**Product**
A folding camera quadcopter for selfies, flown from a phone. It travels in a pocket or handbag.

**Who needs it and why**
- Casual users who want a picture from a few metres away and won't carry a drone case.
- It is taken out, opened, flown for a few minutes and put away, many times.

**Size and mass**
- Folded: within 155 × 75 × 30 mm, with the rotors covered so that keys and cloth can't reach them.
- Ready to fly: 90 g.
- It carries only its own 640 × 480 camera.

**Flight and power**
- 7 minutes of hover on one charge.
- 3.7 V nominal supply, no more than 18 W in hover.
- The user changes the battery without tools. It charges from a 5 V USB type A socket through a separate lead.

**Handling**
- Opens and folds by hand. Each rotor support stays open in flight and gives way to a finger at no more than 50 mN m about its fold.
- An open rotor support takes a 9 N sideways push at the rotor axis.
- A damaged propeller can be changed at home.

**Control**
- Picture and commands over 2.4 GHz WiFi.
- One button on the body starts and stops it. Lights tell front from rear.

**Environment**
- Indoors, and outdoors in dry, calm weather. No sealing against water.

**Volume**
- 100,000 a year.

**Open**
- Layout, materials, processes and suppliers.

# The design

**What the brief fixes**

Hover must lift the whole aircraft on 18 W. Two loads come from hands: 9 N on an open arm, and the grip on the folded body. Everything must vanish into 155 × 75 × 30 mm.

**1. Large rotors that fold**

Four fixed rotors, two abreast inside a 75 mm width, could be 37.5 mm across at most. Ideal hover power rises as 1/diameter, so against 66 mm they need 66/37.5 = 1.8 times the power. That is about 32 W in place of 18 W, and 4 minutes of flight. I choose 66 mm propellers on four folding arms.

Arms folded against the outside would leave the blades bare in a pocket. They therefore swing about upright hinges into a recess in each side, and a flap shuts over them. The reach from hinge to rotor is 43 mm, so front and rear arms lie almost end to end. The front arm tucks 3° past the length line and the rear one 14°. This sets their rotor axes 8 mm apart across the body, and the blades lie side by side. The rear arms fold first, and a finger turns the blades lengthwise.

**2. A spine between the recesses**

What remains in the middle is 17.4 mm wide. The cell, 14 × 62 × 9 mm, lies in a bay there, with 1.4 mm above it for swelling. The flight board lies over the bay: 13.6 mm wide between the recesses and 18.4 mm at its ends, where the plugs are. The camera and WiFi module fill the nose.

**3. Turning a fast motor into a slow rotor**

A 7 × 20 mm coreless motor runs free at 55,000 rpm on 3.7 V, which gives 3.7 / 5,760 = 0.64 mN m per ampere. A rotor needs an estimated 1.4 mN m at 13,700 rpm in hover. Driven directly, that is about 2.2 A through each motor, above the 2 A that it is rated for.

I lay the motor along the arm and turn the drive upright through an 11-tooth pinion and a 24-tooth crown gear.
- Hover: 1.4 / (2.18 × 0.85) = 0.76 mN m from the motor, at 29,900 rpm.
- At the board's 2.8 A limit: 1.7 × 2.18 × 0.85 gives about 3.1 mN m at the rotor, over twice the hover torque.

The rotor shaft is hardened 420 steel, 1.47 mm in two sintered bronze bushes of 1.5 mm bore. Lift presses the crown gear's hub against the upper bush, and the teeth are shaped for that position. End float is 0.18 mm. Two bush seats and the hub, each ±0.05 mm, can use 0.15 of it.

**4. Arms that click and stop**

Each arm is two ABS covers, split on the motor axis and held by two screws. Its hub turns on a 3.9 mm post with 0.2 mm of play. An O-ring squeezed from 1 to 0.8 mm takes up the slack along the post and adds friction.

A cam on the hub bends a leaf moulded in the lower shell by about 0.43 mm. The leaf is 1.5 mm thick and at least 10 mm long, so its strain is 1.5 × 1.5 × 0.43 / 10² = 1.0%, which ABS bears for a click. I estimate 20 to 50 mN m to release it. The rotor's reaction is 3.1 mN m at most, so the arm should stay open.

The edge of the shell's opening is the stop. The 9 N push makes 9 × 43 = 387 N mm. The wall meets the arm about 7 mm from the hinge, so it takes about 55 N.

**5. Flaps that drop out of the way**

Hinged at the top, a flap would fall back on the arms while fingers draw them out. Hinged at its lower edge, it drops through 120° and hangs clear. It turns on two 2 mm pins trapped under the arm hubs. Spring tongues in the top shell click it shut, and ribs behind it take the grip. Open, its lower edge lies under two braces, twelve short ribs and two ledges.

The recess floors are closed. Windows of up to 12 × 24 mm would save 1.4 g, but a key could reach the blades through them. Each flap's lower edge needs a 4.2 mm slot beside the floor to swing in. The short ribs and the braces cross it, at most 4.7 mm apart, and the flap is notched round them.

**6. Cooling, current and wiring**

The radio module draws 0.9 W. Its 45 K/W heat sink alone would run 41 K above the nose air, so five vents lie below the module. The door has eight vents under the cell, and each arm has a window over the motor and cooling slots.

With four motors at their limit the aircraft draws about 11.5 A, within the 15 A battery plug. Motor leads run inside the arm, leave through the top of the hub and reach 3 A plugs in a slack loop. The battery plugs mate outside the bay, on leads long enough for fingers. A lamp plug can take 20 N to mate. The board's two screws and the lips along its edges take that push.

**Making the pieces**

- Shells, band, flaps, door and arm covers: injection-moulded ABS. At 100,000 aircraft a year, steel moulds make clips, springs and bosses part of the pieces. Draft and open windows let the shells' moulds work without slides.
- Lenses and camera window: moulded polycarbonate, clear enough for lamps and camera.
- Propellers and crown gears: moulded PA6. Pinions: moulded acetal.
- Rotor shafts: headed from wire, knurled, hardened and ground.
- Flight board: FR4. Pads and tapes: die-cut foam.
- Bought: motors, bushes, O-rings, screws, cell, camera, WiFi module, heat sink, LEDs, switch, connectors and charging lead.

**Assembly**

1. Press pinions on the motors, crown gears on the shafts and bushes into the covers. Close and run each arm.
2. Put window, lamps, camera and WiFi module into the lower shell.
3. Lay in the flaps, then the arms, which trap the flap pins, then the hinge O-rings.
4. Screw down the flight board and plug in the leads.
5. Stake the centre band to the top shell. Close the body with four screws through the hinge posts.
6. Stick in the foam pads, mate the battery plugs outside the bay, lay in cell and plugs, and shut the door.
7. Press on the propellers.

For service, the battery door opens with a fingernail and propellers pull off. Four screws from below open the body.

**Check against the brief**

- Folded size: met, 136.8 × 64.2 × 27.2 mm over the centre band.
- Rotors covered: met. Roof, flaps and closed floors cover them, and the ribs leave holes of at most 4.2 × 4.7 mm in the slots, too small for a key 6 mm wide. The blades lie 13 mm above these holes, out of reach of cloth that bulges into them. Closed floors and ribs take about 1.4 + 0.2 = 1.6 g of ABS.
- Mass 90 g: missed. The pieces add up to about 95.7 g, so 5.7 g must come out of the ABS walls before release; how thin they can go under the hand's grip and the 9 N push has to be worked out. The model doesn't have the thinner walls.
- 7 minutes of hover: not shown. 0.6 Ah / 4.93 A = 7.3 minutes, using the whole charge, so only 4% is in hand. At 90 g it would be 0.6 Ah / (16.6 W / 3.7 V) = 8.0 minutes. It needs the thinner walls, and then a test.
- 18 W in hover: missed. At 95.7 g the estimate is 4.93 A × 3.7 V = 18.2 W. At 90 g it would be 18.2 × (90/95.7)^1.5 = 16.6 W, so this hangs on the thinner walls, and must then be tested.
- Arms that stay open in flight, yet fold at 50 mN m or less: to be tested. The estimated click is well above the rotor's 3.1 mN m, but its upper end reaches the limit, and the O-ring's friction comes on top. If the two together pass 50 mN m, the leaf must be thinner.
- 9 N on an open arm: to be tested at the shell's edge and hinge post.
- Camera, WiFi, button and lights: met by the parts fitted: a 640 × 480 camera, a 2.4 GHz video module with a serial link, one start and stop button, and lamps that are white in front and red behind.
- Battery change without tools: met, with a snap door and the cell on a plug.
- USB charging: open. The bought lead isn't among the model's parts yet and has to be chosen. It needs a USB type A plug, a one-cell lithium charger and a socket for the cell's plug. The charger stops at 4.2 V, as 5 V straight on the cell would overcharge it. At 0.45 A, within the 0.5 A of a plain USB socket, a charge takes 0.6 / 0.45 = 1.3 hours and a slower last part.
- Propeller change: to be tested. It is a push fit, with an estimated 45 N to pull off a new one.
- Dry, calm use: to be tested in flight. Nothing is sealed.
- 100,000 a year: the processes suit it, but mould cavities, cycle times and the supply of 400,000 motors a year have to be worked out. Cost isn't worked out.

**Weak spots still open**

- Thrust reserve is small: an estimated 141 g on a full cell, 1.5 times the weight, and about 1.3 times later in the charge, at 3.8 V. The reserve nearer empty must be worked out before release. Larger motors would add mass.
- An open flap forced further can take a permanent set at its lower edge. First mouldings must show how much it bears; if a hand can bend it for good, that edge must be thicker.
- After the moulding scatter, only 0.03 mm of the rotor's end float is left for swelling of the nylon hub. The hub is 7.2 mm long and grows by about 0.6% in room air, or 0.04 mm, so a rotor at the limits would bind. The end float must be made larger before release.

design.py (build123d, millimetres) builds the pieces and their assembly, and ends with product, the parts list, where each made piece names the folder of its shop programs. Its other words: bodies: what moves as one, the first standing still; joins: how the copies of a body hold; joints: a tree, each at 0 in the pose drawn; after: joints that move first; holds_by: the pair that keeps a setting, or hand, or load; lifted: off the floor for this move; stops: copies that meet at the end of a range; couples: gears, screws, belts and cables; followers: pushed along until they touch; cables: drawn only; order: each copy with the way it comes from, and how far; show: about six seconds of the product at work; set: formed after fitting; limbs: a latch, tab or flap that bends as part of its piece; yearly: how many are made in a year; spec: the ratings, loads, sizes and flows of such a product; turn: leaves its place by turning; drives: what moves each axis; tools: tool points with their payload; balances: it walks, flies, swims or balances; tolerances: datums, sizes and fits that matter, by piece. Part 1 of 2:

FILE: design.py
"""Folding selfie quadcopter: four geared coreless drives on arms that stow behind two side flaps. The nose points to -y."""
import math
from functools import cache

from build123d import *


def sin(degrees):
    return math.sin(math.radians(degrees))


def cos(degrees):
    return math.cos(math.radians(degrees))


def tan(degrees):
    return math.tan(math.radians(degrees))


UP, DOWN = (Align.CENTER, Align.CENTER, Align.MIN), (Align.CENTER, Align.CENTER, Align.MAX)
ABOVE, BELOW, AHEAD, BACK = [0, 0, 1], [0, 0, -1], [0, -1, 0], [0, 1, 0]
CUT = Mode.SUBTRACT
WALL = 1.1
DRAFT = 0.6  # ribs, posts and cores

# Hull
SEAM = 13.6  # where the two shells meet
LEAN = 3  # the walls lean in from the seam
BODY_Y, HALF_LENGTH = -1, 67.8
END_R, CORNER_X, CORNER_R = 85, 26.7, 5.5  # in plan: the arc of nose and tail, and the corners
ROOF, ARCH_Y, ARCH_R, CROWN_R = 26.6, -18, 900, 1100  # the roof's summit, and its curves along and across
NOSE_R, TAIL_R, BELLY_R = 7.5, 5, 2.5
SHOULDER = ((33, 0), (44, 0.2), (55, 0.65), (67, 1.22), (80, 1.9))  # the bevel along each side: angle round the corner, drop
END_ANGLE = math.degrees(math.asin(CORNER_X / (END_R - CORNER_R)))
END_CENTRE = HALF_LENGTH - END_R
CORNER_Y = END_CENTRE + (END_R - CORNER_R) * cos(END_ANGLE)
SIDE = CORNER_X + CORNER_R * sin(SHOULDER[-1][0])
SPINE_X, FLARE_Y, RECESS_Y = 8.7, 41.5, 46.2  # the stowage recess of each side

# Centre band and button
BAND_HALF, BAND_PROUD, BAND_SUNK = 13, 0.6, 0.5
BUTTON_Y, BUTTON_D, NECK_W, NECK_END, SLIT = -22, 12, 5, -13.5, 0.6
STEM_Y, STEM_GAP, RELIEF_END = BUTTON_Y - 1, 0.3, -6  # the stem's place and its free travel; the end of the opening under the tongue
PEG_D, PEG_HEAD_D, PEG_HEAD_H = 2, 3.4, 0.8
PEG_YS = (-54, -36, 4, 30, 54)  # heat-staked inside the top shell
ROOF_WINDOW_W, ROOF_WINDOWS = 14, ((-45, 10), (17.5, 17), (43, 14))  # they lighten the top shell under the band: place and length

# Lamps and camera
LAMP_X, LENS_W, LENS_H, LENS_END_H, LENS_PROUD, LENS_BACK = 22.3, 14.6, 6.8, 4.6, 0.5, -2.65
LED_SHIFT, LED_SEAT = 3, -5.4  # the lamp sits inboard of the middle of its lens
PANE_PLAY = 0.12  # all round a lens and the window
LENS_RIBS = (-6.5, 3.5)
WINDOW_HALF, WINDOW_Z, WINDOW_R = 12.5, 4.8, 6.5
CAMERA_Y, CAMERA_Z, CAMERA_W, CAMERA_T = -61.8, 8.8, 8, 2.8  # the sensor block
WIFI_Y, WIFI_W, WIFI_L, WIFI_T, TAPE_W, TAPE_T = -53, 26, 10, 0.8, 5, 1  # the module bridges two strips of tape
RADIO_X, RADIO_W, RADIO_T, SINK_W, SINK_H = -8, 7, 0.9, 8.8, 5  # its radio chip
NOSE_VENTS, NOSE_VENT_PITCH, NOSE_VENT_W, NOSE_VENT_L = 5, 3, 1.6, 11.4  # air comes in under the module and leaves by the arms' openings

# Arm hinges; the keys -1 and 1 are front and rear
HINGE_X, HINGE_Y, REACH, ARM_Z = 26.4, 52, 43, 8.8
SWEEP = {-1: 22, 1: 16}  # open, off the cross line
TUCK = {-1: 3, 1: 14}  # folded, past the length line
HUB_R, HUB_H, ROOT_HALF = 5.3, 4.6, 4.65  # the root hardly flares, so that it folds behind the flap
POST_D, POST_TOP, HUB_BORE, SLEEVE_D = 3.9, 14.5, 4.1, 6
PLINTH_Z = ARM_Z - HUB_H
RING_BORE, RING_CORD, RING_SEAT, RING_SQUEEZED = 4, 1, 0.5, 0.8  # O-ring 4 x 1
LOBE_R, LOBE_ANGLE, LOBE_RAMP, LOBE_H = 5.75, 49.5, 13, 0.9  # detent cam on the hub's tail
DETENT_ANGLE, DETENT_T, DETENT_LOW, DETENT_TOP = 58, 1.5, 2.2, 8.7  # a leaf on edge, 10 to 12 long, that the cam bends by 0.43
MARK_Y, MARK_D, MARK_DEPTH, MARK_PITCH = 57, 1.4, 0.2, 2.4  # dots under the hinges give the order of folding: one rear, two front

# Arm: station, half width, height above and below the motor axis, fullness above and below
ARM_ROWS = ((1, ROOT_HALF, 4.5, 4.5, 7, 7), (4.5, ROOT_HALF, 4.5, 4.5, 6.5, 7), (8, ROOT_HALF, 4.5, 4.6, 4.5, 5.5), (12, 4.7, 4.6, 4.7, 2.7, 3.3),
            (16, 4.7, 4.6, 4.7, 2.5, 3), (21, 4.7, 4.6, 4.7, 2.5, 3), (26, 4.7, 4.6, 4.7, 2.5, 3), (30.5, 4.7, 4.6, 4.7, 2.5, 3),
            (34, 4.9, 4.8, 4.8, 2.5, 3), (37, 5.5, 5.2, 4.9, 2.4, 3.1), (40, 6.1, 5.7, 5, 2.3, 3.3), (REACH, 6.3, 5.9, 5, 2.3, 3.4))
MOTOR_D, MOTOR_L, MOTOR_FACE, MOTOR_SHAFT_D, MOTOR_SHAFT_L = 7, 20, 36.7, 1, 3.7  # coreless 720 can
MOTOR_BACK = MOTOR_FACE - MOTOR_L
GRIP_AT, GRIP_CORD, GRIP_SQUEEZED = 36.2, 0.6, 0.47  # O-ring 7 x 0.6 that keeps the can from turning
VENT_FROM, VENT_TO, VENT_Z = 20, 28, 2.2  # the window over the can
SLOT_AT, SLOT_L, SLOT_W, SLOT_Y = (15.6, 32), 6, 1, 2.3
ROOT_SCREW, ROOT_SEAT, ROOT_BOSS, ROOT_WALL = 10, 3.2, 2.2, 1.25
EAR, EAR_D, EAR_H, EAR_SEAT, EAR_BOSS_D, EAR_BOSS_H = REACH + 6.4, 4.3, 2.7, 1.5, 2.8, 2.8
DOWEL_X, DOWEL_Y, DOWEL_D, DOWEL_H = 38.1, 4, 1.1, 1.2
WIRE_NOTCH = 2

# Rotor drive
MODULE, PINION_TEETH, CROWN_TEETH, PRESSURE, SHIFT, BACKLASH = 0.3, 11, 24, 20, 0.3, 0.05  # the backlash in flight, with the crown gear lifted
RATIO = CROWN_TEETH / PINION_TEETH
PINION_TIP_R, PINION_ROOT_R, PINION_L = MODULE * (PINION_TEETH / 2 + 1 + SHIFT), MODULE * (PINION_TEETH / 2 - 1.25 + SHIFT), 3
CROWN_IN, CROWN_OUT, CROWN_TIP, CROWN_ROOT, CROWN_LOW, CROWN_HUB_D, CROWN_LAND = 3.6, 4.4, -1.55, -2.23, -3.1, 3.1, 0.08
BUSH_BORE, BUSH_D, BUSH_L, BUSH_FLANGE_D, BUSH_FLANGE = 1.5, 3, 1.3, 4, 0.4
BUSH_SEAT = {1: 5, -1: -3.7}
END_FLOAT = {1: 0.13, -1: 0.05}  # above the crown gear's hub and under the shaft's collar: lift holds the hub against the upper bush, and the teeth mesh at both ends
SHAFT_D, SHAFT_L, SHAFT_Z, SHAFT_LEAD = BUSH_BORE - 0.03, 17, -4.9, 0.15  # the ground journals
GEAR_SEAT_D, GEAR_SEAT_TOP, COLLAR_D, COLLAR_T = 1.6, 4, 2.4, 0.5
COLLAR_Z = BUSH_SEAT[-1] + BUSH_FLANGE + END_FLOAT[-1]
CROWN_SEAT, CROWN_TOP = COLLAR_Z + COLLAR_T, BUSH_SEAT[1] - BUSH_FLANGE - END_FLOAT[1]
GEAR_TIGHT, PINION_TIGHT, BUSH_TIGHT, PROP_TIGHT = 0.04, 0.01, 0.03, 0.07  # interference; gear and pinion sit on knurls
FLOAT_LIMIT, PROP_LIMIT = 0.05, 0.035  # plus or minus, on the moulded faces that set the end float and on the propeller's bore

# Propeller: station, trailing edge, height of the leading and of the trailing edge, thickness
PROP_Z, PROP_R, PROP_LEAD, PROP_HUB_D, PROP_HUB_H = 21.7, 33.1, 1.9, 3.2, 6
PROP_CAP, PROP_VENT_D = PROP_Z - ARM_Z - SHAFT_Z - SHAFT_L, 0.8  # the floor of the bore stops on the shaft's end
PROP_GRIP = 1.4  # the bore is tight only over this length, and guides below it: a new propeller pulls off with about 45 N
ROOT_ROWS = ((0, -7.7, -0.5, -0.5, 1.1), (3, -7.35, -0.48, -2.6, 1.05), (6, -7, -0.46, -3.85, 0.92), (9, -6.65, -0.45, -4.15, 0.8))
TIP_ROWS = (ROOT_ROWS[-1], (21.5, -5.1, -0.45, -3.08, 0.74), (34, -3.55, -0.45, -2, 0.7))
AIRFOIL = ((0, 0.55), (0.12, 0.92), (0.35, 1), (0.75, 0.98), (1, 0.45))  # shares of chord and thickness; no thinner than the mould fills
CAMBER, BLADE_ROOT, EDGE_ROUND = 1.7, 8.5, 0.4  # the edges' bulge is a share of their thickness

# Side flaps
FLAP_HALF, FLAP_T, FLAP_BELOW, FLAP_CORNER, GAP = 45.8, 1.05, 2.35, 2.5, 0.25
FLAP_AXIS_X, FLAP_AXIS_Z, FLAP_PIN_D, FLAP_PIN_END, FLAP_LIP = 29.6, 3, 2, 50.2, 2.7
FLAP_SWING = 120  # open, it hangs clear of the fingers that draw the arms
FLAP_NAIL_W, FLAP_NAIL_H = 14, 0.9  # nail notch in its upper edge
GROOVE_R = FLAP_PIN_D / 2 + 0.1
FLOOR_X = 26.2  # the outer edge of a recess's floor
BRACE_YS, BRACE_W, BRACE_LOW, BRACE_TOP = (-15, 15), 1.3, 2.3, 3.5  # ribs that back a flap's lower edge against the hand's grip
BAR_YS, BAR_ROOT = (-38, -33, -27, -21, -9, -3, 3, 9, 21, 27, 33, 38), 1.6  # short ribs between them keep keys out of the slot beside the flap
LEDGE_X, LEDGE_Y, LEDGE_LOW = 28.2, 42, 2.8  # the open flap's stops, beside its pins, where it can't bow away from them
LIP_PLAY = 0.6
FLAP_WEB_L, FLAP_WEB_T = 5.5, 1.2  # a web behind each end of the flap backs the notch under the ledge
LIP_NOTCHES = (*[(y - BRACE_W / 2 - LIP_PLAY, y + BRACE_W / 2 + LIP_PLAY, BRACE_LOW) for y in BRACE_YS + BAR_YS],  # from, to, and the height of what each meets
               (-FLAP_HALF, LIP_PLAY - LEDGE_Y, LEDGE_LOW), (LEDGE_Y - LIP_PLAY, FLAP_HALF, LEDGE_LOW))
KEEPER_Z, KEEPER_H, KEEPER_TIP, KEEPER_Y, BEAD = 13.8, 1.4, 28.6, 45.35, 0.4  # the catch at each end
BEAD_RUN = BEAD / tan(60)  # of its holding ramp
CATCH_T = {-1: 1.3, 1: 1.1}  # the front tongue is the longer
CATCH_END, FLAP_STOPS, FLAP_LAP, END_STOP_Y, END_STOP_Z = 13.8, (-30, -11, 11, 21), 0.8, 44.1, 18.5  # stops behind a flap's upper edge and its ends

# Battery bay
BAY_FROM, BAY_TO, BAY_HALF, BAY_ROOF, BAY_SLOPE = -41, 43.2, 7.75, 12.5, 0.8
BAY_WINDOW_YS, BAY_WINDOW_W, BAY_WINDOW_L = (-27, -9, 9), 9, 14  # in its roof
DOOR_TO = 53  # the door also covers the plug and its leads
RAIL_X, RAIL_W, RAIL_H = 5.5, 1.4, 1  # they stiffen the door and carry the cell
CELL_W, CELL_T, CELL_L, CELL_Y, CELL_Z = 14, 9, 62, -4.5, WALL + RAIL_H  # the bay leaves it 1.2 in width, and 1.4 in height to swell
TAB_W, TAB_L, TAB_T, TAB_DROP = 8, 18, 0.15, 0.4  # the cell's pull tab, folded under it
PAD_T, PAD_SQUEEZED, PAD_W, PAD_H, FOAM_CORNER = 4, 3, 8, 8, 1  # the pad butts on the roof, and presses the cell against its rear stops
PAD_Y, CELL_END = CELL_Y - CELL_L / 2 - PAD_SQUEEZED, CELL_Y + CELL_L / 2
ROOF_PAD_YS, ROOF_PAD_W, ROOF_PAD_L, ROOF_PAD_T = (-18, 21), 10, 3.5, 1.5  # soft strips keep the cell down on the door, and give as it swells
STOP_X, STOP_T, STOP_RAMP = 5, 1.5, 0.8
LATCH_W, LATCH_TOP, LATCH_GAP, BARB, NAIL_W = 12, 9.5, 1.25, 0.7, 6
DOOR_VENTS, DOOR_VENT_PITCH = 8, 7
CELL_PAIR_Y, CELL_LEAD_R = 32, 3.65  # the mated plug and socket lie on the door from here back; the bends of their leads

# Flight board
BOARD_Z, BOARD_T, BOARD_HALF, HEAD_HALF, HEAD_Y, BOARD_END, BOARD_HOLE = 13.9, 0.8, 6.8, 9.2, 41.5, 57.8, 1.6
TAIL_HALF, TAIL_END = 3.4, 63.2  # the tab for its rear screw
BOARD_TOP = BOARD_Z + BOARD_T
BOARD_SCREWS = (-44.3, 60.6)
BOARD_PADS, BOARD_KEEPS, HEAD_REST = (-22, 2, 24, 39), (6, 33), -46.3  # pads under the board's edges, ribs above them, and under its front sockets
SOCKET_X, MOTOR_SOCKET_Y, LAMP_SOCKET_Y = 5.5, 48.1, 55.25  # the middle of a motor socket, the pin row of a lamp socket
CAMERA_SOCKET_Y, CELL_LEAD_Y = -LAMP_SOCKET_Y, LAMP_SOCKET_Y
PITCH, MOTOR_PITCH, CELL_PITCH = 1.25, 1.5, 2.5  # Molex PicoBlade, Molex Pico-Lock, A30
SWITCH_W, SWITCH_H, SWITCH_TOP, PLUNGER_D, SWITCH_STROKE = 6, 3.4, 4.3, 3.5, 0.3
BAROMETER_Y, BAROMETER_PAD, BAROMETER_ROOM, BAROMETER_TAPE_T, BAROMETER_FOAM_T = 9, (11.4, 10), (5.4, 4), 1.5, 3

# Thread-forming screws; they lock themselves in the plastic
SMALL_SCREW, SMALL_PILOT, SMALL_CLEAR, SMALL_RECESS = (1.4, 5, 2.7, 1.16), 1.1, 1.55, 2.78
POD_SCREW, POD_PILOT, POD_CLEAR, POD_RECESS = (1.2, 4, 2.3, 1), 0.95, 1.35, 2.4
BODY_SCREW, BODY_PILOT, BODY_CLEAR, BODY_RECESS, BODY_SEAT = (1.7, 16, 3.2, 1.41), 1.35, 1.9, 3.6, 2.6
ARM_SCREW_SEATS = ((ROOT_SCREW, ROOT_SEAT, SMALL_RECESS, SMALL_CLEAR), (EAR, EAR_SEAT, POD_RECESS, POD_CLEAR))

# The four corners: side, end, and where the blades point
CORNERS = {"front left": (1, -1, 52), "front right": (-1, -1, -45), "rear left": (1, 1, -53), "rear right": (-1, 1, 61)}
QUARTERS = [corner[:2] for corner in CORNERS.values()]
STOWED = {-1: 83, 1: 91}  # where the left blades point when folded; they clear each other from 82, at the flap, to 84, and from 89, at the spine, to 93


# ---------------------------------------------------------------- drafted features

def post(x, y, root, tip, d, mode=Mode.ADD, draft=DRAFT):
    """A round post or core pin along z, d across at its root."""
    with Locations(Plane((x, y, root), z_dir=(0, 0, tip - root))):
        Cone(d / 2, d / 2 - abs(tip - root) * tan(draft), abs(tip - root), align=UP, mode=mode)


def pin(x, y, z0, z1, d, mode=Mode.ADD):
    """A short round without draft."""
    with Locations((x, y, min(z0, z1))):
        Cylinder(d / 2, abs(z1 - z0), align=UP, mode=mode)


def block(x0, x1, y0, y1, z0, z1, mode=Mode.ADD):
    with Locations(((x0 + x1) / 2, (y0 + y1) / 2, (z0 + z1) / 2)):
        Box(abs(x1 - x0), abs(y1 - y0), abs(z1 - z0), mode=mode)


def rib(outline, root, tip, mode=Mode.ADD, draft=DRAFT):
    """A rib or core blade along z that has this outline at its root."""
    face = Face(Wire.make_polygon([(x, y, root) for x, y in outline]))
    face = face if face.normal_at().Z * (tip - root) > 0 else Face(Wire.make_polygon([(x, y, root) for x, y in outline[::-1]]))
    extrude(face, abs(tip - root), taper=draft, mode=mode)


def box_outline(x0, x1, y0, y1):
    return [(x0, y0), (x1, y0), (x1, y1), (x0, y1)]


def mirrored(outline, side, end=1):
    return [(side * x, end * y) for x, y in outline]


def round_hinge(angle, outline):
    """An outline given along and across an arm that points at this angle, in the rear left quarter."""
    return [(HINGE_X + s * cos(angle) - v * sin(angle), HINGE_Y + s * sin(angle) + v * cos(angle)) for s, v in outline]


def turned(profile, x=0, mode=Mode.ADD):
    """A body of revolution about the upright through x, from points (radius, z)."""
    revolve(Face(Wire.make_polygon([(x + r, 0, z) for r, z in profile])), Axis((x, 0, 0), (0, 0, 1)), mode=mode)


# ---------------------------------------------------------------- hull

def roof(x, y):
    return ROOF - (y - ARCH_Y) ** 2 / (2 * ARCH_R) - x * x / (2 * CROWN_R)


def hull_section(way, grow, x, half, drop):
    """The outline from nose to tail at x, above (way 1) or below (way -1) the seam."""
    def high(y):
        return (roof(x, y) - SEAM if way > 0 else SEAM) - drop + grow

    ys = (BODY_Y - half + high(-half) * tan(LEAN), BODY_Y, BODY_Y + half - high(half) * tan(LEAN))
    far = [(y, way * high(y)) for y in ys]
    with BuildSketch(Plane((x, 0, SEAM), x_dir=(0, 1, 0), z_dir=(1, 0, way * tan(LEAN) * x / SIDE))) as section:
        with BuildLine():
            Polyline(far[0], (BODY_Y - half, 0), (BODY_Y + half, 0), far[2])
            ThreePointArc(*far) if way > 0 else Line(far[0], far[2])
        make_face()
        for end, radius in zip((0, -1), (NOSE_R, TAIL_R) if way > 0 else (BELLY_R, BELLY_R)):
            fillet(section.vertices().filter_by(lambda v: abs(v.Y) > 1).sort_by(Axis.X)[end], radius * (1 - drop / 8) + grow)
    return section.sketch


@cache
def hull(way, grow=0, shoulders=True):
    """The solid body above or below the seam, grown all round by grow."""
    def corner(side, angle, drop):
        return side * (CORNER_X + (CORNER_R + grow) * sin(angle)), CORNER_Y + (CORNER_R + grow) * cos(angle), drop

    strips = [[((END_R + grow) * sin(END_ANGLE * k / 3), END_CENTRE + (END_R + grow) * cos(END_ANGLE * k / 3), 0) for k in range(-3, 4)]]
    for side in (-1, 1) if shoulders else ():
        strips.append([corner(side, END_ANGLE + (SHOULDER[0][0] - END_ANGLE) * k / 2, 0) for k in range(3)])
        strips.append([corner(side, *row) for row in SHOULDER])
    with BuildPart() as body:
        for strip in strips:
            loft([hull_section(way, grow, *row) for row in strip])
    return body.part


def recess(side, inset=0):
    """One side's stowage recess in plan, or the face of its wall that lies inset behind it."""
    x, y, slant = SPINE_X - inset, RECESS_Y + inset, inset * tan(22.5)
    half = [(x, FLARE_Y + slant), (SPINE_X + RECESS_Y - FLARE_Y - slant, y), (40, y)]
    return mirrored(half + mirrored(half, 1, -1)[::-1], side)


def flap_outline(half, below, bottom, corner):
    """The flap or its opening from the side; the upper edge follows the roof's arch."""
    top = [(y, roof(SIDE, y) - below) for y in (-half, 0, half)]
    lean = (top[1][1] - SEAM) * tan(DRAFT)
    top = [(y - math.copysign(lean, y) * bool(y), z) for y, z in top]
    with BuildSketch(Plane.YZ) as outline:
        with BuildLine():
            ThreePointArc(*top)
            Polyline(top[0], (-half, SEAM - 0.2), (-half, bottom), (half, bottom), (half, SEAM - 0.2), top[2])
        make_face()
        fillet(outline.vertices().filter_by(lambda v: v.Y > SEAM), corner)
    return outline.sketch


def lamp_place(side, end):
    """On the hull at the seam: x runs outboard along the wall, z out of it."""
    angle = math.degrees(math.asin(LAMP_X / END_R))
    return Plane((side * LAMP_X, BODY_Y + end * (END_CENTRE + END_R * cos(angle)), SEAM),
                 x_dir=(side * cos(angle), -end * sin(angle), 0), z_dir=(side * sin(angle), end * cos(angle), 0))


def lens_outline(grow):
    w, h, e = LENS_W / 2 + grow, LENS_H / 2 + grow, LENS_END_H / 2 + grow
    with BuildSketch() as outline:
        with BuildLine():
            for way in (1, -1):
                ThreePointArc((-w * way + 0.3 * way, e * way), (0, h * way), (w * way - 0.3 * way, e * way))
                ThreePointArc((w * way - 0.3 * way, e * way), (w * way, 0), (w * way - 0.3 * way, -e * way))
        make_face()
        fillet(outline.vertices(), 1.5 + grow)
    return outline.sketch


def lens_ribs(root, way):
    """Two ribs behind each lens: each stands on the wall, and steps back to take the lens's flange."""
    back = -LENS_BACK
    for quarter in QUARTERS:
        place = lamp_place(*quarter)
        for u in LENS_RIBS:
            for near, tip in ((0.7, SEAM + way * (LENS_H / 2 + 1)), (back - 0.04, SEAM + way * 0.3)):
                corners = [place.from_local_coords((a, 0, -b)) for a, b in box_outline(u - 0.62, u + 0.62, near, back + 1.4)]
                rib([(p.X, p.Y) for p in corners], root, tip)


def lens_notches():
    for quarter in QUARTERS:
        extrude(lamp_place(*quarter).offset(1) * lens_outline(PANE_PLAY), -(WALL + 1.75), mode=CUT)


def window_outline(grow):
    """The camera window from the front, with its sides drafted."""
    half, low = WINDOW_HALF + grow, WINDOW_Z - grow
    with BuildSketch(Plane.XZ) as outline:
        Polygon((-half + 0.4, low), (half - 0.4, low), (half, SEAM + 1), (-half, SEAM + 1), align=None)
        fillet(outline.vertices().group_by(Axis.Y)[0], WINDOW_R + grow)
    return outline.sketch


# ---------------------------------------------------------------- body pieces

SHELL_IN = BAND_SUNK + 1  # depth of the top shell's inside under the band


@cache
def band_strip(half):
    with BuildPart() as strip:
        rib(box_outline(-half - 0.15, half + 0.15, -80, 80), SEAM - 1, ROOF + 2)
    return strip.part


def catch_outline(side, end):
    """A spring tongue at each end of a flap; its nose stands between the flap and the bead of its keeper."""
    tongue = [(-1.1, BEAD - 0.05), (BEAD, BEAD - 0.05), (BEAD + BEAD_RUN, -0.05), (1.15, -0.05), (1.5, 0.35), (0.8, BEAD + CATCH_T[end]), (-1.1, BEAD + CATCH_T[end])]
    return mirrored([(KEEPER_TIP + x, KEEPER_Y + y) for x, y in tongue], side, end)


def top_shell_inside():
    """All that hangs from the roof."""
    root = ROOF + 0.5
    with BuildPart() as inside:
        for side in (1, -1):
            outer, inner = recess(side, -0.2), recess(side, WALL - 0.1)
            cut_short = lambda outline: [(math.copysign(min(abs(x), 25.6), x), y) for x, y in outline]
            rib(cut_short(outer[:3][::-1] + outer[3:][::-1]) + cut_short(inner[3:] + inner[:3]), root, SEAM, draft=0.5)
            for y in BOARD_KEEPS:
                rib(mirrored(box_outline(BOARD_HALF - 1, SPINE_X - 0.5, y - 0.6, y + 0.6), side), root, BOARD_TOP + 0.1, draft=0.5)
            for y in FLAP_STOPS:
                rib(mirrored(box_outline(29.3, 30.55, y - 3, y + 3), side), root, roof(SIDE, y) - FLAP_BELOW - FLAP_LAP)
        for side, end in QUARTERS:
            post(side * HINGE_X, end * HINGE_Y, root, ARM_Z + HUB_H - RING_SEAT + RING_SQUEEZED, 6.1)
            rib(catch_outline(side, end), root, CATCH_END, draft=0.5)
            rib(mirrored(box_outline(26.5, 30.55, END_STOP_Y - 0.55, END_STOP_Y + 0.55), side, end), root, END_STOP_Z, draft=0.5)
        lens_ribs(root, 1)
        add(hull(1, -0.7), mode=Mode.INTERSECT)
    return inside.part


def make_top_shell():
    with BuildPart() as groove:
        add(band_strip(BAND_HALF + 0.1))
        add(hull(1, -BAND_SUNK - 0.02, False), mode=CUT)
    with BuildPart() as backing:
        add(band_strip(BAND_HALF + WALL))
        add(hull(1, -SHELL_IN, False), mode=CUT)
    with BuildPart() as room:
        add(hull(1, -WALL))
        add(backing.part, mode=CUT)
    with BuildPart() as shell:
        add(hull(1))
        add(room.part, mode=CUT)
        add(groove.part, mode=CUT)
        opening = flap_outline(FLAP_HALF + GAP, FLAP_BELOW - GAP, SEAM - 1, FLAP_CORNER + GAP)
        for x in (29.9, -39.9):
            extrude(opening.moved(Pos(x, 0, 0)), 10, dir=(1, 0, 0), mode=CUT)
        lens_notches()
        add(top_shell_inside())
        rib(box_outline(-3, 3, CAMERA_Y - 0.6, CAMERA_Y + 0.6), roof(0, CAMERA_Y) - 1.3, CAMERA_Z + CAMERA_W / 2 + 0.2)  # holds the camera down
        for side, end in QUARTERS:
            x, y = side * HINGE_X, end * HINGE_Y
            turned_at = [(0, SEAM), (POST_D / 2 + 0.2, SEAM), (POST_D / 2, SEAM + 0.35), (POST_D / 2, POST_TOP), (0, POST_TOP)]
            with Locations((x, y, 0)):
                add(spigot_seat(tuple(turned_at)), mode=CUT)
            post(x, y, POST_TOP, roof(x, y) - WALL - 0.3, BODY_PILOT, CUT, 0.5)
        with BuildSketch(Plane.XY.offset(ROOF - 3)):  # room for the button to sink
            with Locations((0, BUTTON_Y - BUTTON_D / 2 - SLIT)):
                RectangleRounded(BUTTON_D + 2 * SLIT, RELIEF_END - BUTTON_Y + BUTTON_D / 2 + SLIT, 0.8, align=(Align.CENTER, Align.MIN))
        extrude(amount=4, mode=CUT)
        with BuildSketch(Plane.XY.offset(ROOF - 5)):
            for y, length in ROOF_WINDOWS:
                with Locations((0, y)):
                    RectangleRounded(ROOF_WINDOW_W, length, 2)
        extrude(amount=6, mode=CUT)
        for y in PEG_YS:
            pin(0, y, roof(0, y) - 3, ROOF + 1, PEG_D + 0.2, CUT)
    return shell.part


@cache
def spigot_seat(profile):
    with BuildPart() as seat:
        turned(profile)
    return seat.part


def peg_seat(y):
    """The height at which a peg's head bears on the top shell."""
    return min(roof(0, y - PEG_HEAD_D / 2), roof(0, y + PEG_HEAD_D / 2)) - SHELL_IN


def make_band(staked=True):
    """The black centre band with its button tongue; as moulded, its pegs are straight."""
    with BuildPart() as band:
        add(hull(1, BAND_PROUD, False))
        add(band_strip(BAND_HALF), mode=Mode.INTERSECT)
        rim = [e for e in band.edges() if abs(e.center().X) > BAND_HALF - 0.5 and e.center().Z > SEAM + 1 and abs((e @ 0).X - (e @ 1).X) < 1]
        fillet(rim, 0.3)
        add(hull(1, -BAND_SUNK, False), mode=CUT)
        with BuildSketch(Plane.XY.offset(ROOF - 2)):
            for grow, mode in ((SLIT, Mode.ADD), (0, CUT)):
                with Locations((0, BUTTON_Y)):
                    Circle(BUTTON_D / 2 + grow, mode=mode)
                    Rectangle(NECK_W + 2 * grow, NECK_END - BUTTON_Y + (mode == CUT), align=(Align.CENTER, Align.MIN), mode=mode)
        extrude(amount=4, mode=CUT)
        post(0, STEM_Y, ROOF, BOARD_TOP + SWITCH_TOP + STEM_GAP, 2)  # stem to the switch
        for y in PEG_YS:
            seat = peg_seat(y)
            pin(0, y, roof(0, y), seat - (0 if staked else PEG_HEAD_H * (PEG_HEAD_D / PEG_D) ** 2 * 0.86), PEG_D)
            if staked:
                with Locations((0, y, seat)):
                    Cone(PEG_HEAD_D / 2 - 0.25, PEG_HEAD_D / 2, PEG_HEAD_H, align=DOWN)
    return band.part


def bay_outline(half, low, high):
    """The battery bay between two heights; its ends slope, so that the mould's halves shut on them."""
    slope = BAY_SLOPE / SEAM
    with BuildPart() as bay:
        with BuildSketch(Plane.YZ):
            Polygon((BAY_FROM + low * slope, low), (BAY_TO - low * slope, low), (BAY_TO - high * slope, high), (BAY_FROM + high * slope, high), align=None)
        extrude(amount=half, both=True)
    return bay.part


def arm_opening(end, grow=0):
    """What one arm sweeps through, in plan; its two edges are the arm's stops."""
    clear = ROOT_HALF + 0.02 + grow + (SEAM + 0.5 - ARM_Z) * tan(DRAFT)
    return round_hinge(SWEEP[end], [(0, clear), (16, clear), (16, -12)]) + round_hinge(-90 - TUCK[end], [(9, -clear), (0, -clear)])


def detent_angle(end):
    return 180 + SWEEP[end] - DETENT_ANGLE


def detent_outline(side, end):
    """A spring leaf beside each hinge. It grows from the corner of the recess's wall, with a flared root; the nose at its tip stands against the cam on the hub."""
    angle, inner, root = detent_angle(end), LOBE_R + 0.1, RECESS_Y + WALL
    outer = inner + DETENT_T

    def before_root(s, far):
        return s, (root + far - HINGE_Y - s * sin(angle)) / cos(angle)

    leaf = round_hinge(angle, [before_root(outer, 0.4), (outer, -1.2), (inner, -1.2), (inner, -0.63), (HUB_R - 0.04, -0.16), (HUB_R - 0.04, 0.16), (inner, 0.63), before_root(inner, 1)])
    x, y = recess(1, WALL - 0.25)[1]
    foot = [(leaf[-1][0] - 0.1, root + 0.45), (leaf[-1][0] + 0.3, y), (x, y), *([(x - 0.9, y - 0.9)] if end > 0 else [])]
    return mirrored(leaf + foot, side, end)


def recess_floor(side):
    """The closed floor under one pair of stowed arms, with a ledge at each end. The nose of each brace and short rib lies on the flap's axis."""
    with BuildPart() as floor:
        with BuildSketch():
            outline = [(math.copysign(min(abs(x), FLOOR_X), x), y) for x, y in recess(side, 0.4)]
            Polygon(*outline[::-side], align=None)
        extrude(amount=WALL, dir=(0, 0, 1))
        for y in BRACE_YS + BAR_YS:
            root = SPINE_X - 0.4 if y in BRACE_YS else FLOOR_X - BAR_ROOT
            brace = [(root, WALL / 2), (FLOOR_X, WALL / 2), (FLOOR_X, BRACE_LOW), (FLAP_AXIS_X, BRACE_LOW), (FLAP_AXIS_X + 0.7, FLAP_AXIS_Z - 0.15),
                     (FLAP_AXIS_X + 0.7, BRACE_TOP), (root, BRACE_TOP)]
            with BuildSketch(Plane.XZ.offset(-y)):
                Polygon(*mirrored(brace, side)[::side], align=None)
            extrude(amount=BRACE_W / 2, both=True)
        ledge = [(FLOOR_X - WALL, WALL / 2), (FLOOR_X, WALL / 2), (FLOOR_X, LEDGE_LOW), (LEDGE_X, LEDGE_LOW), (LEDGE_X, LEDGE_LOW + WALL), (FLOOR_X - WALL, LEDGE_LOW + WALL)]
        for end in (1, -1):
            with BuildSketch(Plane.XZ.offset(-end * LEDGE_Y)):
                Polygon(*mirrored(ledge, side)[::side], align=None)
            extrude(amount=RECESS_Y + 0.4 - LEDGE_Y, dir=(0, end, 0))
    return floor.part


def make_lower_shell():
    with BuildPart() as room:
        add(hull(-1, -WALL))
        for side in (1, -1):
            rib(recess(side, WALL), -0.5, SEAM + 1, CUT)
        add(bay_outline(SPINE_X, -1, SEAM), mode=CUT)
    with BuildPart() as bay:
        rib(box_outline(-BAY_HALF, BAY_HALF, BAY_FROM - 1, BAY_TO + 1), -0.5, BAY_ROOF)
        add(bay_outline(SPINE_X, -1, SEAM), mode=Mode.INTERSECT)
    with BuildPart() as inside:
        lens_ribs(0.5, -1)
        for side in (1, -1):
            nose = BODY_Y - END_CENTRE - math.sqrt(END_R ** 2 - WINDOW_HALF ** 2)
            for near, tip in ((0.7, WINDOW_Z - 1), (2.85, SEAM - 0.3)):  # behind the window's rim
                rib(mirrored(box_outline(WINDOW_HALF - 0.6, WINDOW_HALF + 0.55, nose + near, nose + 4.2), side), 0.5, tip)
        for side, end in QUARTERS:
            rib(mirrored(box_outline(FLAP_AXIS_X - 2.1, SIDE, RECESS_Y + 0.5, FLAP_PIN_END + 1.3), side, end), 0.5, PLINTH_Z - 0.15)  # cradle of a flap's pin
        add(hull(-1, -0.6), mode=Mode.INTERSECT)
    with BuildPart() as shell:
        add(hull(-1))
        for side in (1, -1):
            rib(recess(side), SEAM + 0.2, -0.5, CUT)
            add(recess_floor(side))
        add(room.part, mode=CUT)
        add(bay.part, mode=CUT)
        block(-BAY_HALF + 0.05, BAY_HALF - 0.05, BAY_TO - 1, DOOR_TO, -1, WALL + 0.01, CUT)
        block(-NAIL_W / 2, NAIL_W / 2, DOOR_TO - 1, DOOR_TO + 1.6, -1, WALL + 0.1, CUT)  # nail notch at the door's latch
        with BuildSketch(Plane.XY.offset(BAY_ROOF - 1)):
            with Locations(*[(0, y) for y in BAY_WINDOW_YS]):
                RectangleRounded(BAY_WINDOW_W, BAY_WINDOW_L, 2)
        extrude(amount=3, mode=CUT)
        with BuildSketch():
            with Locations((0, WIFI_Y)), GridLocations(NOSE_VENT_PITCH, 1, NOSE_VENTS, 1):
                SlotOverall(NOSE_VENT_L, NOSE_VENT_W, rotation=90)
        extrude(amount=WALL + 0.1, mode=CUT)
        lens_notches()
        extrude(window_outline(PANE_PLAY).moved(Pos(0, -65.6, 0)), 6, dir=(0, -1, 0), mode=CUT)
        for side, end in QUARTERS:
            rib(mirrored(arm_opening(end), side, end), SEAM + 0.5, PLINTH_Z - 0.15, CUT)
        add(inside.part)
        for side, end in QUARTERS:
            x, y = side * HINGE_X, end * HINGE_Y
            post(x, y, WALL / 2, PLINTH_Z, 6.4)
            post(x, y, PLINTH_Z, POST_TOP - 0.3, POST_D, draft=0.5)
            post(x, y, POST_TOP - 0.3, POST_TOP, POST_D - 0.18, draft=45)
            post(x, y, -0.1, BODY_SEAT, BODY_RECESS, CUT)
            post(x, y, BODY_SEAT, POST_TOP + 0.1, BODY_CLEAR + 0.1, CUT, 0.5)
            rib(detent_outline(side, end), -0.1, DETENT_LOW, CUT, 0)  # the window that frees the leaf
            rib(detent_outline(side, end), DETENT_LOW, DETENT_TOP, draft=0.5)
            for step in (0,) if end > 0 else (-MARK_PITCH / 2, MARK_PITCH / 2):
                pin(x + step, end * MARK_Y, -0.1, MARK_DEPTH, MARK_D, CUT)
            # Groove for the flap's pin, which the arm's hub covers
            with BuildSketch(Plane.XZ.offset(-end * (RECESS_Y - 1))):
                with Locations((side * FLAP_AXIS_X, FLAP_AXIS_Z)):
                    Circle(GROOVE_R)
                    Rectangle(2 * GROOVE_R, 2, align=(Align.CENTER, Align.MIN))
            extrude(amount=FLAP_PIN_END + 1.3 - RECESS_Y, dir=(0, end, 0), mode=CUT)
        for side in (1, -1):
            for y in (CELL_END, BAY_TO - 3):  # stops of the door; the first pair also stops the cell, and leads it in
                rib(mirrored(box_outline(STOP_X, BAY_HALF + 0.4, y, y + STOP_T), side), BAY_ROOF + 0.3, CELL_Z + 0.15, draft=0.5)
            rib(mirrored([(6, HEAD_REST - 0.6), (13, HEAD_REST - 0.6), (11.8, HEAD_REST + 0.6), (6, HEAD_REST + 0.6)], side), WALL / 2, SEAM - 0.3, draft=0.5)
            block(side * 6.3, side * 8.6, HEAD_REST - 0.46, HEAD_REST + 0.46, SEAM - 0.4, BOARD_Z)
            for y in BOARD_PADS:  # their lips guide it and the top shell's walls
                block(side * 5.6, side * 7.75, y - 1.5, y + 1.5, SEAM - 0.3, BOARD_Z)
                block(side * (BOARD_HALF + 0.1), side * 7.75, y - 1.5, y + 1.5, BOARD_Z, BOARD_TOP)
            # Slotted rib that takes one edge of the camera
            edge, half = CAMERA_W / 2, CAMERA_T / 2
            rib(mirrored(box_outline(edge - 0.7, edge + 1.25, CAMERA_Y - half - 1.2, CAMERA_Y + half + 1.2), side), WALL / 2, CAMERA_Z + 2.5)
        rib(box_outline(-CAMERA_W / 2 - 0.13, CAMERA_W / 2 + 0.13, CAMERA_Y - CAMERA_T / 2 - 0.13, CAMERA_Y + CAMERA_T / 2 + 0.13), CAMERA_Z + 3, CAMERA_Z - CAMERA_W / 2, CUT)
        with BuildSketch(Plane.YZ):
            Polygon((CELL_END - 0.1, CELL_Z), (CELL_END + STOP_RAMP, CELL_Z), (CELL_END - 0.1, CELL_Z + 3 * STOP_RAMP), align=None)
        extrude(amount=CELL_W / 2 + 0.5, both=True, mode=CUT)
        rib(box_outline(-BAY_HALF - 0.4, BAY_HALF + 0.4, PAD_Y - 1.15, PAD_Y), BAY_ROOF + 0.3, CELL_Z + 0.3, draft=0.5)  # carries the cell's pad
        for y in BOARD_SCREWS:
            post(0, y, WALL / 2, BOARD_Z, 3.4)
            post(0, y, BOARD_Z, BOARD_Z - 6, SMALL_PILOT, CUT, 0.5)
    return shell.part


def lip_notch(low, grow=0):
    """Across the flap, the notch at each ledge, brace and short rib."""
    roof_at = lambda x: FLAP_AXIS_Z + (x * sin(FLAP_SWING) + low - FLAP_AXIS_Z) / cos(FLAP_SWING) + grow
    return [(FLAP_AXIS_X, -1), (FLAP_AXIS_X + 2, -1), (FLAP_AXIS_X + 2, roof_at(2)), (FLAP_AXIS_X + 0.8, roof_at(0.8)), (FLAP_AXIS_X, roof_at(0.8))]


def make_flap(side):
    """A side flap: it swings down about two pins at its lower edge, and clicks shut at both ends. Open, its lower edge lies under a ledge beside each pin."""
    with BuildPart() as flap:
        with BuildSketch(Plane.XZ):
            for x, low, mode in ((SIDE, FLAP_AXIS_Z - FLAP_LIP, Mode.ADD), (SIDE - FLAP_T, -1, CUT)):
                with BuildSketch(mode=mode) as face:
                    Polygon((FLOOR_X, low), (x - (SEAM - low) * tan(LEAN), low), (x, SEAM), (x - SEAM * tan(LEAN), 2 * SEAM), (FLOOR_X, 2 * SEAM), align=None)
                    if mode == Mode.ADD:
                        fillet(face.vertices().group_by(Axis.Y)[0].sort_by(Axis.X)[-1], 1.7)
                    fillet(face.vertices().sort_by(Axis.X)[-1], 60)
        extrude(amount=FLAP_HALF + 1, both=True)
        extrude(flap_outline(FLAP_HALF, FLAP_BELOW, -1, FLAP_CORNER), 40, dir=(1, 0, 0), mode=Mode.INTERSECT)
        with BuildSketch(Plane.YZ):
            with Locations((0, roof(SIDE, 0) - FLAP_BELOW - FLAP_NAIL_H)):
                RectangleRounded(FLAP_NAIL_W, 4, 1.5, align=(Align.CENTER, Align.MIN))
        extrude(amount=40, mode=CUT)
        for start, stop, low in LIP_NOTCHES:
            with BuildSketch(Plane.XZ.offset(-start)):
                Polygon(*lip_notch(low), align=None)
            extrude(amount=stop - start, dir=BACK, mode=CUT)
        for end in (1, -1):
            with BuildSketch(Plane.XZ.offset(-end * FLAP_HALF)):
                with Locations((FLAP_AXIS_X, FLAP_AXIS_Z)):
                    Circle(FLAP_PIN_D / 2)
                    Rectangle(1.4, FLAP_PIN_D, align=(Align.MIN, Align.CENTER))
            extrude(amount=2.5, dir=(0, -end, 0))
            with BuildSketch(Plane.XZ.offset(-end * FLAP_HALF)):
                with Locations((FLAP_AXIS_X, FLAP_AXIS_Z - FLAP_PIN_D / 2)):
                    Rectangle(1.4, FLAP_WEB_T, align=Align.MIN)
            extrude(amount=FLAP_WEB_L, dir=(0, -end, 0))
            with Locations(Plane((FLAP_AXIS_X, end * FLAP_HALF, FLAP_AXIS_Z), z_dir=(0, end, 0))):
                Cylinder(FLAP_PIN_D / 2, FLAP_PIN_END - FLAP_HALF - 0.3, align=UP)
                with Locations((0, 0, FLAP_PIN_END - FLAP_HALF - 0.3)):
                    Cone(FLAP_PIN_D / 2, FLAP_PIN_D / 2 - 0.3, 0.3, align=UP)
            keeper = [(KEEPER_TIP, KEEPER_Y - 1), (SIDE - 0.6, KEEPER_Y - 1), (SIDE - 0.6, KEEPER_Y), (KEEPER_TIP + BEAD + BEAD_RUN, KEEPER_Y), (KEEPER_TIP + BEAD, KEEPER_Y + BEAD), (KEEPER_TIP, KEEPER_Y)]
            rib(mirrored(keeper, 1, end), KEEPER_Z, KEEPER_Z + KEEPER_H, draft=0)
    return flap.part if side > 0 else mirror(flap.part, Plane.YZ)


def make_battery_door():
    """Vented belly door with a tongue in front and a U-shaped latch behind."""
    half, end = BAY_HALF - 0.25, DOOR_TO - 0.25
    leg = end - 1.05 - LATCH_GAP
    with BuildPart() as door:
        block(-half, half, BAY_FROM + 0.25, end, 0, WALL)
        fillet(door.edges().filter_by(Axis.Z), 0.6)
        with BuildSketch():
            with Locations((0, CELL_Y)), GridLocations(1, DOOR_VENT_PITCH, 1, DOOR_VENTS):
                SlotOverall(9, 2.8)
        extrude(amount=WALL, mode=CUT)
        for x in (RAIL_X, -RAIL_X):
            block(x - RAIL_W / 2, x + RAIL_W / 2, BAY_FROM + 1, leg - 2, WALL, CELL_Z)
        block(-half - 1, half + 1, leg, end + 1, -1, 2, CUT)
        with BuildSketch(Plane.YZ):
            top, catch = LATCH_TOP, WALL + 0.1
            Polygon((leg - 1.15, 0), (leg, 0), (leg + 0.08, top - 1), (end - 1.18, top - 1), (end - 1.05, 0), (end, 0), (end, catch), (end + 0.2 + BARB, catch),
                    (end + 0.2 + BARB, catch + 0.4), (end - 0.05, catch + 2.6), (end - 0.2, top), (leg - 0.95, top), align=None)
        extrude(amount=LATCH_W / 2, both=True)
        for side in (1, -1):  # draft on the latch's flanks
            with Locations(Plane((side * LATCH_W / 2, end - 1.5, WALL), x_dir=(0, 1, 0), z_dir=(side, 0, tan(1)))):
                with Locations((0, side * 6, 0)):
                    Box(6, 12, 1, align=UP, mode=CUT)
        with BuildSketch(Plane.YZ):
            Polygon((BAY_FROM + 1.3, WALL - 0.1), (BAY_FROM + 1.3, 2 * WALL), (BAY_FROM - 1.1, 2 * WALL), (BAY_FROM - 1.1, WALL + 0.35), (BAY_FROM - 0.5, WALL + 0.08),
                    (BAY_FROM + 0.25, WALL + 0.08), (BAY_FROM + 0.25, WALL - 0.1), align=None)
        extrude(amount=4, both=True)
    return door.part


def make_lens():
    """A lamp lens, lying in lamp_place; the lamp is glued into the socket on its back."""
    def follow_the_wall(depth):
        with Locations((0, 0, -END_R)):
            Cylinder(END_R + depth, 20, rotation=(90, 0, 0), mode=Mode.INTERSECT)

    with BuildPart() as flange:
        with BuildSketch(Plane.XY.offset(LENS_BACK)):
            with Locations((-1.4, 0)):
                RectangleRounded(LENS_W - 2.4, LENS_H + 1.5, 0.8)
        extrude(amount=2)
        follow_the_wall(-WALL - 0.27)
    with BuildPart() as lens:
        extrude(Plane.XY.offset(LENS_BACK) * lens_outline(0), 4, dir=(0, 0, 1))
        follow_the_wall(LENS_PROUD)
        chamfer(lens.faces().sort_by(Axis.Z)[-1].outer_wire().edges(), 0.35)
        add(flange.part)
        with BuildSketch(Plane.XY.offset(LENS_BACK)):
            with Locations((3, 0)):
                RectangleRounded(6, 3.2, 1)
        extrude(amount=1.5, taper=2, mode=CUT)
        post(-LED_SHIFT, 0, LENS_BACK + 0.1, LED_SEAT, 5.2)
        turned([(0, LED_SEAT), (1.8, LED_SEAT), (1.55, LED_SEAT + 0.3), (1.55, LED_SEAT + 2.9), (0.9, LED_SEAT + 4.3), (0, LED_SEAT + 4.3)], -LED_SHIFT, CUT)
    return lens.part


def make_camera_window():
    """The smoked pane in the nose, flush outside, with a rim behind the lower shell's wall."""
    centre, top = BODY_Y - END_CENTRE, SEAM - PANE_PLAY

    def shell_of(outer, inner_top, inner_low):
        lean = top * tan(LEAN)
        with BuildPart() as ring:
            with BuildSketch(Plane.YZ):
                Polygon((centre - END_R + outer + lean, 0), (centre - END_R + inner_low, 0), (centre - END_R + inner_top, top), (centre - END_R + outer, top), align=None)
            revolve(axis=Axis((0, centre, 0), (0, 0, 1)))
        return ring.part

    with BuildPart() as rim:
        extrude(window_outline(0.8), 80, dir=(0, -1, 0))
        extrude(window_outline(-0.9), 80, dir=(0, -1, 0), mode=CUT)
        add(shell_of(WALL + 0.07, 2.85, 2.85), mode=Mode.INTERSECT)
    with BuildPart() as window:
        extrude(window_outline(0), 80, dir=(0, -1, 0))
        add(shell_of(0, WALL + 0.2, WALL + 0.2 + top * tan(LEAN)), mode=Mode.INTERSECT)
        add(rim.part)
    return window.part


# ---------------------------------------------------------------- arm: x runs from the hinge to the rotor, z = 0 on the motor axis

def arm_section(row, way, wall=0, sides=(1, -1)):
    """Half of the arm's section, above (way 1) or below (way -1) the parting."""
    half, high, full = row[1] - wall, row[2 + (way < 0)] - wall, row[4 + (way < 0)]
    points = []
    for angle in range(0, 91, 15):
        r = (cos(angle) ** full + sin(angle) ** full) ** (-1 / full)
        points.append((round(half * r * cos(angle) * (1 - 0.03 * r * sin(angle)), 4), way * high * r * sin(angle)))
    with BuildSketch(Plane.YZ.offset(row[0])) as section:
        with BuildLine():
            for side in sides:
                Spline(mirrored(points, side), tangents=((-0.03 * side, way), (-side, 0)))
            Line((-half, 0), (half, 0)) if len(sides) > 1 else Polyline((half, 0), (0, 0), (0, way * high))
        make_face()
    return section.sketch


@cache
def arm_skin(way, wall=0):
    with BuildPart() as skin:
        loft([arm_section(row, way, wall) for row in ARM_ROWS])
        revolve(arm_section(ARM_ROWS[-1], way, wall, (1,)).face(), Axis((REACH, 0, 0), (0, 0, -1)), 180)
    return skin.part


def along_arm(start, stop, d, mode=Mode.ADD):
    with Locations(Plane.YZ.offset(start)):
        Cylinder(d / 2, stop - start, align=UP, mode=mode)

def arm_cover(way):
    """What both covers share: hub, wire way, motor seat, gear room and bush seat."""
    seat = BUSH_SEAT[way]
    with BuildPart() as wire_way:
        loft([arm_section(row, way, ROOT_WALL) for row in ARM_ROWS[:5]])
        block(MOTOR_BACK - 1.1, REACH, -6, 6, -6, 6, CUT)
        post(0, 0, 0, way * 3.1, 2 * (HUB_R - 1), draft=1)
        post(0, 0, way * 4, -way, SLEEVE_D + 0.05, CUT)
    with BuildPart() as cover:
        add(arm_skin(way))
        lean = HUB_H * tan(1)
        turned([(0, 0), (HUB_R, 0), (HUB_R - lean, way * (HUB_H - 0.4)), (HUB_R - lean - 0.4, way * HUB_H), (0, way * HUB_H)])
        if way > 0:
            turned([(0, 4), (3.7, 4), (3.7, 5), (2.3, seat + BUSH_L), (0, seat + BUSH_L)], REACH)
            post(EAR, 0, 0, EAR_H, EAR_D)
        else:
            post(EAR, 0, 0, -EAR_BOSS_H, EAR_BOSS_D, draft=1)
        add(wire_way.part, mode=CUT)
        mouth = HUB_BORE / 2
        turned([(0, 0), (mouth + 0.04, 0), (mouth, way * (HUB_H - 0.8)), (mouth, way * (HUB_H + 1)), (0, way * (HUB_H + 1))], mode=CUT)
        along_arm(MOTOR_BACK - 2, MOTOR_BACK, 5.4, CUT)
        along_arm(MOTOR_BACK - 0.15, MOTOR_FACE + 0.05, MOTOR_D + 0.1, CUT)
        along_arm(GRIP_AT - 0.45, MOTOR_FACE + 0.05, MOTOR_D + 2 * GRIP_SQUEEZED, CUT)
        along_arm(MOTOR_FACE, REACH - 2, 2 * PINION_TIP_R + 0.8, CUT)
        gear_room = [(4.7, 0), (4.25, 1.5), (3.5, 3.9), (2.1, seat)] if way > 0 else [(4.85, 0), (4.75, -3.3), (4.1, seat)]
        turned([(0, 0), *gear_room, (BUSH_D / 2 + 0.2, seat), ((BUSH_D - BUSH_TIGHT) / 2, seat + way * 0.25), ((BUSH_D - BUSH_TIGHT) / 2, way * 7), (0, way * 7)], REACH, CUT)
        with BuildSketch(Plane.XY.offset(way * 1.5)):  # cooling slots
            with Locations(*[(x, y) for x in SLOT_AT for y in (-SLOT_Y, SLOT_Y)]):
                SlotOverall(SLOT_L, SLOT_W)
        extrude(amount=way * 5, taper=-DRAFT, mode=CUT)
    return cover.part


def wire_notch(grow=0):
    return box_outline(-HUB_R - 1, -SLEEVE_D / 2 + 0.1 + grow, -WIRE_NOTCH / 2 - grow, WIRE_NOTCH / 2 + grow)


def make_arm_upper_cover():
    with BuildPart() as cover:
        add(arm_cover(1))
        post(ROOT_SCREW, 0, 4.1, ROOT_BOSS, 4.4)
        block(VENT_FROM, VENT_TO, -6, 6, VENT_Z, 7, CUT)
        for x, seat, head, shank in ARM_SCREW_SEATS:
            post(x, 0, seat + 4, seat, head + 0.08, CUT)
            pin(x, 0, -1, seat, shank, CUT)
        pin(0, 0, HUB_H - RING_SEAT, HUB_H + 1, RING_BORE + 2 * RING_CORD + 0.5, CUT)
        rib(wire_notch(), HUB_H + 0.5, -0.5, CUT)
        for y in (DOWEL_Y, -DOWEL_Y):
            pin(DOWEL_X, y, 0, DOWEL_H + 0.4, DOWEL_D + 0.1, CUT)
    return cover.part


def make_arm_lower_cover():
    with BuildPart() as cover:
        add(arm_cover(-1))
        post(ROOT_SCREW, 0, -4.1, ROOT_BOSS, 3.1)
        post(ROOT_SCREW, 0, ROOT_BOSS, -3.2, SMALL_PILOT, CUT, 0.5)
        post(EAR, 0, 0, -EAR_BOSS_H - 0.1, POD_PILOT, CUT, 0.5)
        for y in (DOWEL_Y, -DOWEL_Y):
            pin(DOWEL_X, y, -0.1, DOWEL_H - 0.2, DOWEL_D)
            post(DOWEL_X, y, DOWEL_H - 0.2, DOWEL_H, DOWEL_D, draft=45)
        with BuildSketch():  # the detent cam
            with BuildLine():
                foot, top = [[(-r * cos(a), way * r * sin(a)) for way in (1, -1)] for r, a in ((HUB_R - 0.4, LOBE_ANGLE + LOBE_RAMP), (LOBE_R, LOBE_ANGLE))]
                ThreePointArc(top[0], (-LOBE_R, 0), top[1])
                ThreePointArc(foot[0], (-HUB_R + 0.4, 0), foot[1])
                Line(foot[0], top[0])
                Line(foot[1], top[1])
            make_face()
        extrude(amount=-LOBE_H)
        turned([(0, -HUB_H + 0.35), (HUB_BORE / 2 - 0.05, -HUB_H + 0.35), (HUB_BORE / 2 + 0.3, -HUB_H), (0, -HUB_H)], mode=CUT)
    return cover.part


def pinion_half_angle(r):
    """Half the angle, in radians, that a pinion tooth fills at radius r."""
    involute = lambda angle: math.tan(angle) - angle
    base, pressure = MODULE * PINION_TEETH / 2 * cos(PRESSURE), math.radians(PRESSURE)
    return (math.pi / 2 + 2 * SHIFT * math.tan(pressure)) / PINION_TEETH + involute(pressure) - involute(math.acos(min(base / r, 1)))


def make_pinion():
    """Involute spur pinion along z, with a tooth on +x. It is pressed on flush: the flat ram stops on the motor shaft's end."""
    base = MODULE * PINION_TEETH / 2 * cos(PRESSURE)
    polar = lambda r, angle: (r * math.cos(angle), r * math.sin(angle))
    radii = [base + (PINION_TIP_R - base) * k / 4 for k in range(5)]
    with BuildPart() as pinion:
        with BuildSketch():
            with BuildSketch(mode=Mode.PRIVATE) as tooth:
                with BuildLine():
                    flanks = [Spline([polar(r, way * pinion_half_angle(r)) for r in radii]) for way in (1, -1)]
                    ThreePointArc(flanks[0] @ 1, (PINION_TIP_R, 0), flanks[1] @ 1)
                    Polyline(flanks[0] @ 0, (0, 0), flanks[1] @ 0)
                make_face()
            Circle(PINION_ROOT_R)
            with PolarLocations(0, PINION_TEETH):
                add(tooth.sketch)
        extrude(amount=PINION_L)
        bore = (MOTOR_SHAFT_D - PINION_TIGHT) / 2
        turned([(0, 0), (bore + 0.15, 0), (bore, 0.25), (bore, PINION_L), (0, PINION_L)], mode=CUT)
    return pinion.part


def crown_tooth_section(r):
    """At each radius a crown tooth is the rack tooth that rolls on the pinion there once the rotor has lifted. Its tip drops where it would run to a point."""
    rolling = r / RATIO
    slope = math.tan(math.acos(MODULE * PINION_TEETH / 2 * cos(PRESSURE) / rolling))
    half = math.pi * r / CROWN_TEETH - rolling * pinion_half_angle(rolling) - BACKLASH / 2 - END_FLOAT[1] * slope
    tip = min(CROWN_TIP, (half - CROWN_LAND / 2) / slope - rolling)
    flank = [(half - (z + rolling) * slope, z) for z in (CROWN_ROOT - 0.05, tip)]
    with BuildSketch(Plane.YZ.offset(r)) as section:
        Polygon(*flank, *mirrored(flank, -1)[::-1], align=None)
    return section.sketch


def make_crown_gear():
    """It is pressed down the rotor shaft until the floor of its recess meets the collar."""
    hub, bore, sunk = CROWN_HUB_D / 2, (GEAR_SEAT_D - GEAR_TIGHT) / 2, COLLAR_D / 2 + 0.06
    with BuildPart() as tooth:
        loft([crown_tooth_section(r) for r in (CROWN_IN, (CROWN_IN + CROWN_OUT) / 2, CROWN_OUT - 0.1)])
    with BuildPart() as gear:
        turned([(sunk, CROWN_LOW), (CROWN_OUT, CROWN_LOW), (CROWN_OUT, CROWN_ROOT), (hub + 0.03, CROWN_ROOT), (hub - 0.05, CROWN_TOP),
                (bore, CROWN_TOP), (bore, CROWN_SEAT + 0.25), (bore + 0.15, CROWN_SEAT), (sunk, CROWN_SEAT)])
        with PolarLocations(0, CROWN_TEETH, 180 / CROWN_TEETH):
            add(tooth.part)
    return gear.part


def shaft_profile(journal=SHAFT_D, stock=0):
    """From below: a journal, the collar that is the lower thrust face, the gear's knurled seat, and a plain journal that also takes the propeller."""
    r, seat, collar, lead = journal / 2, GEAR_SEAT_D / 2, COLLAR_D / 2, SHAFT_LEAD + (journal - SHAFT_D) / 2
    under, over, step = COLLAR_Z - SHAFT_Z - stock, CROWN_SEAT - SHAFT_Z, GEAR_SEAT_TOP - SHAFT_Z
    return [(0, 0), (r - lead, 0), (r, lead), (r, under), (collar, under), (collar, over), (seat, over), (seat, step - 0.2), (r, step), (r, SHAFT_L - lead), (r - lead, SHAFT_L), (0, SHAFT_L)]


def make_rotor_shaft():
    with BuildPart() as shaft:
        turned(shaft_profile())
    return shaft.part


def make_bush():
    """Bought flanged bearing of oil-filled bronze; the flange's seat is z = 0, and its other face takes the thrust."""
    with BuildPart() as bush:
        turned([(BUSH_BORE / 2, -BUSH_FLANGE), (BUSH_FLANGE_D / 2, -BUSH_FLANGE), (BUSH_FLANGE_D / 2, 0), (BUSH_D / 2, 0), (BUSH_D / 2, BUSH_L - 0.2),
                (BUSH_D / 2 - 0.2, BUSH_L), (BUSH_BORE / 2, BUSH_L)])
    return bush.part


def camber_line(row):
    """Points (y, z, half thickness) from the leading to the trailing edge."""
    station, trail, lead_z, trail_z, thick = row
    return [(PROP_LEAD + (trail - PROP_LEAD) * share, lead_z + (trail_z - lead_z) * share ** CAMBER, thick * (full if station else 1) / 2) for share, full in AIRFOIL]


def blade_section(row):
    with BuildSketch(Plane.YZ.offset(row[0])) as section:
        with BuildLine():
            back, face = [Spline([(y, z + way * half) for y, z, half in camber_line(row)]) for way in (1, -1)]
            for edge, bulge in ((0, EDGE_ROUND), (1, -EDGE_ROUND)):
                ThreePointArc(back @ edge, (back @ edge + face @ edge) / 2 + (bulge * (back @ edge - face @ edge).length, 0), face @ edge)
        make_face()
    return section.sketch
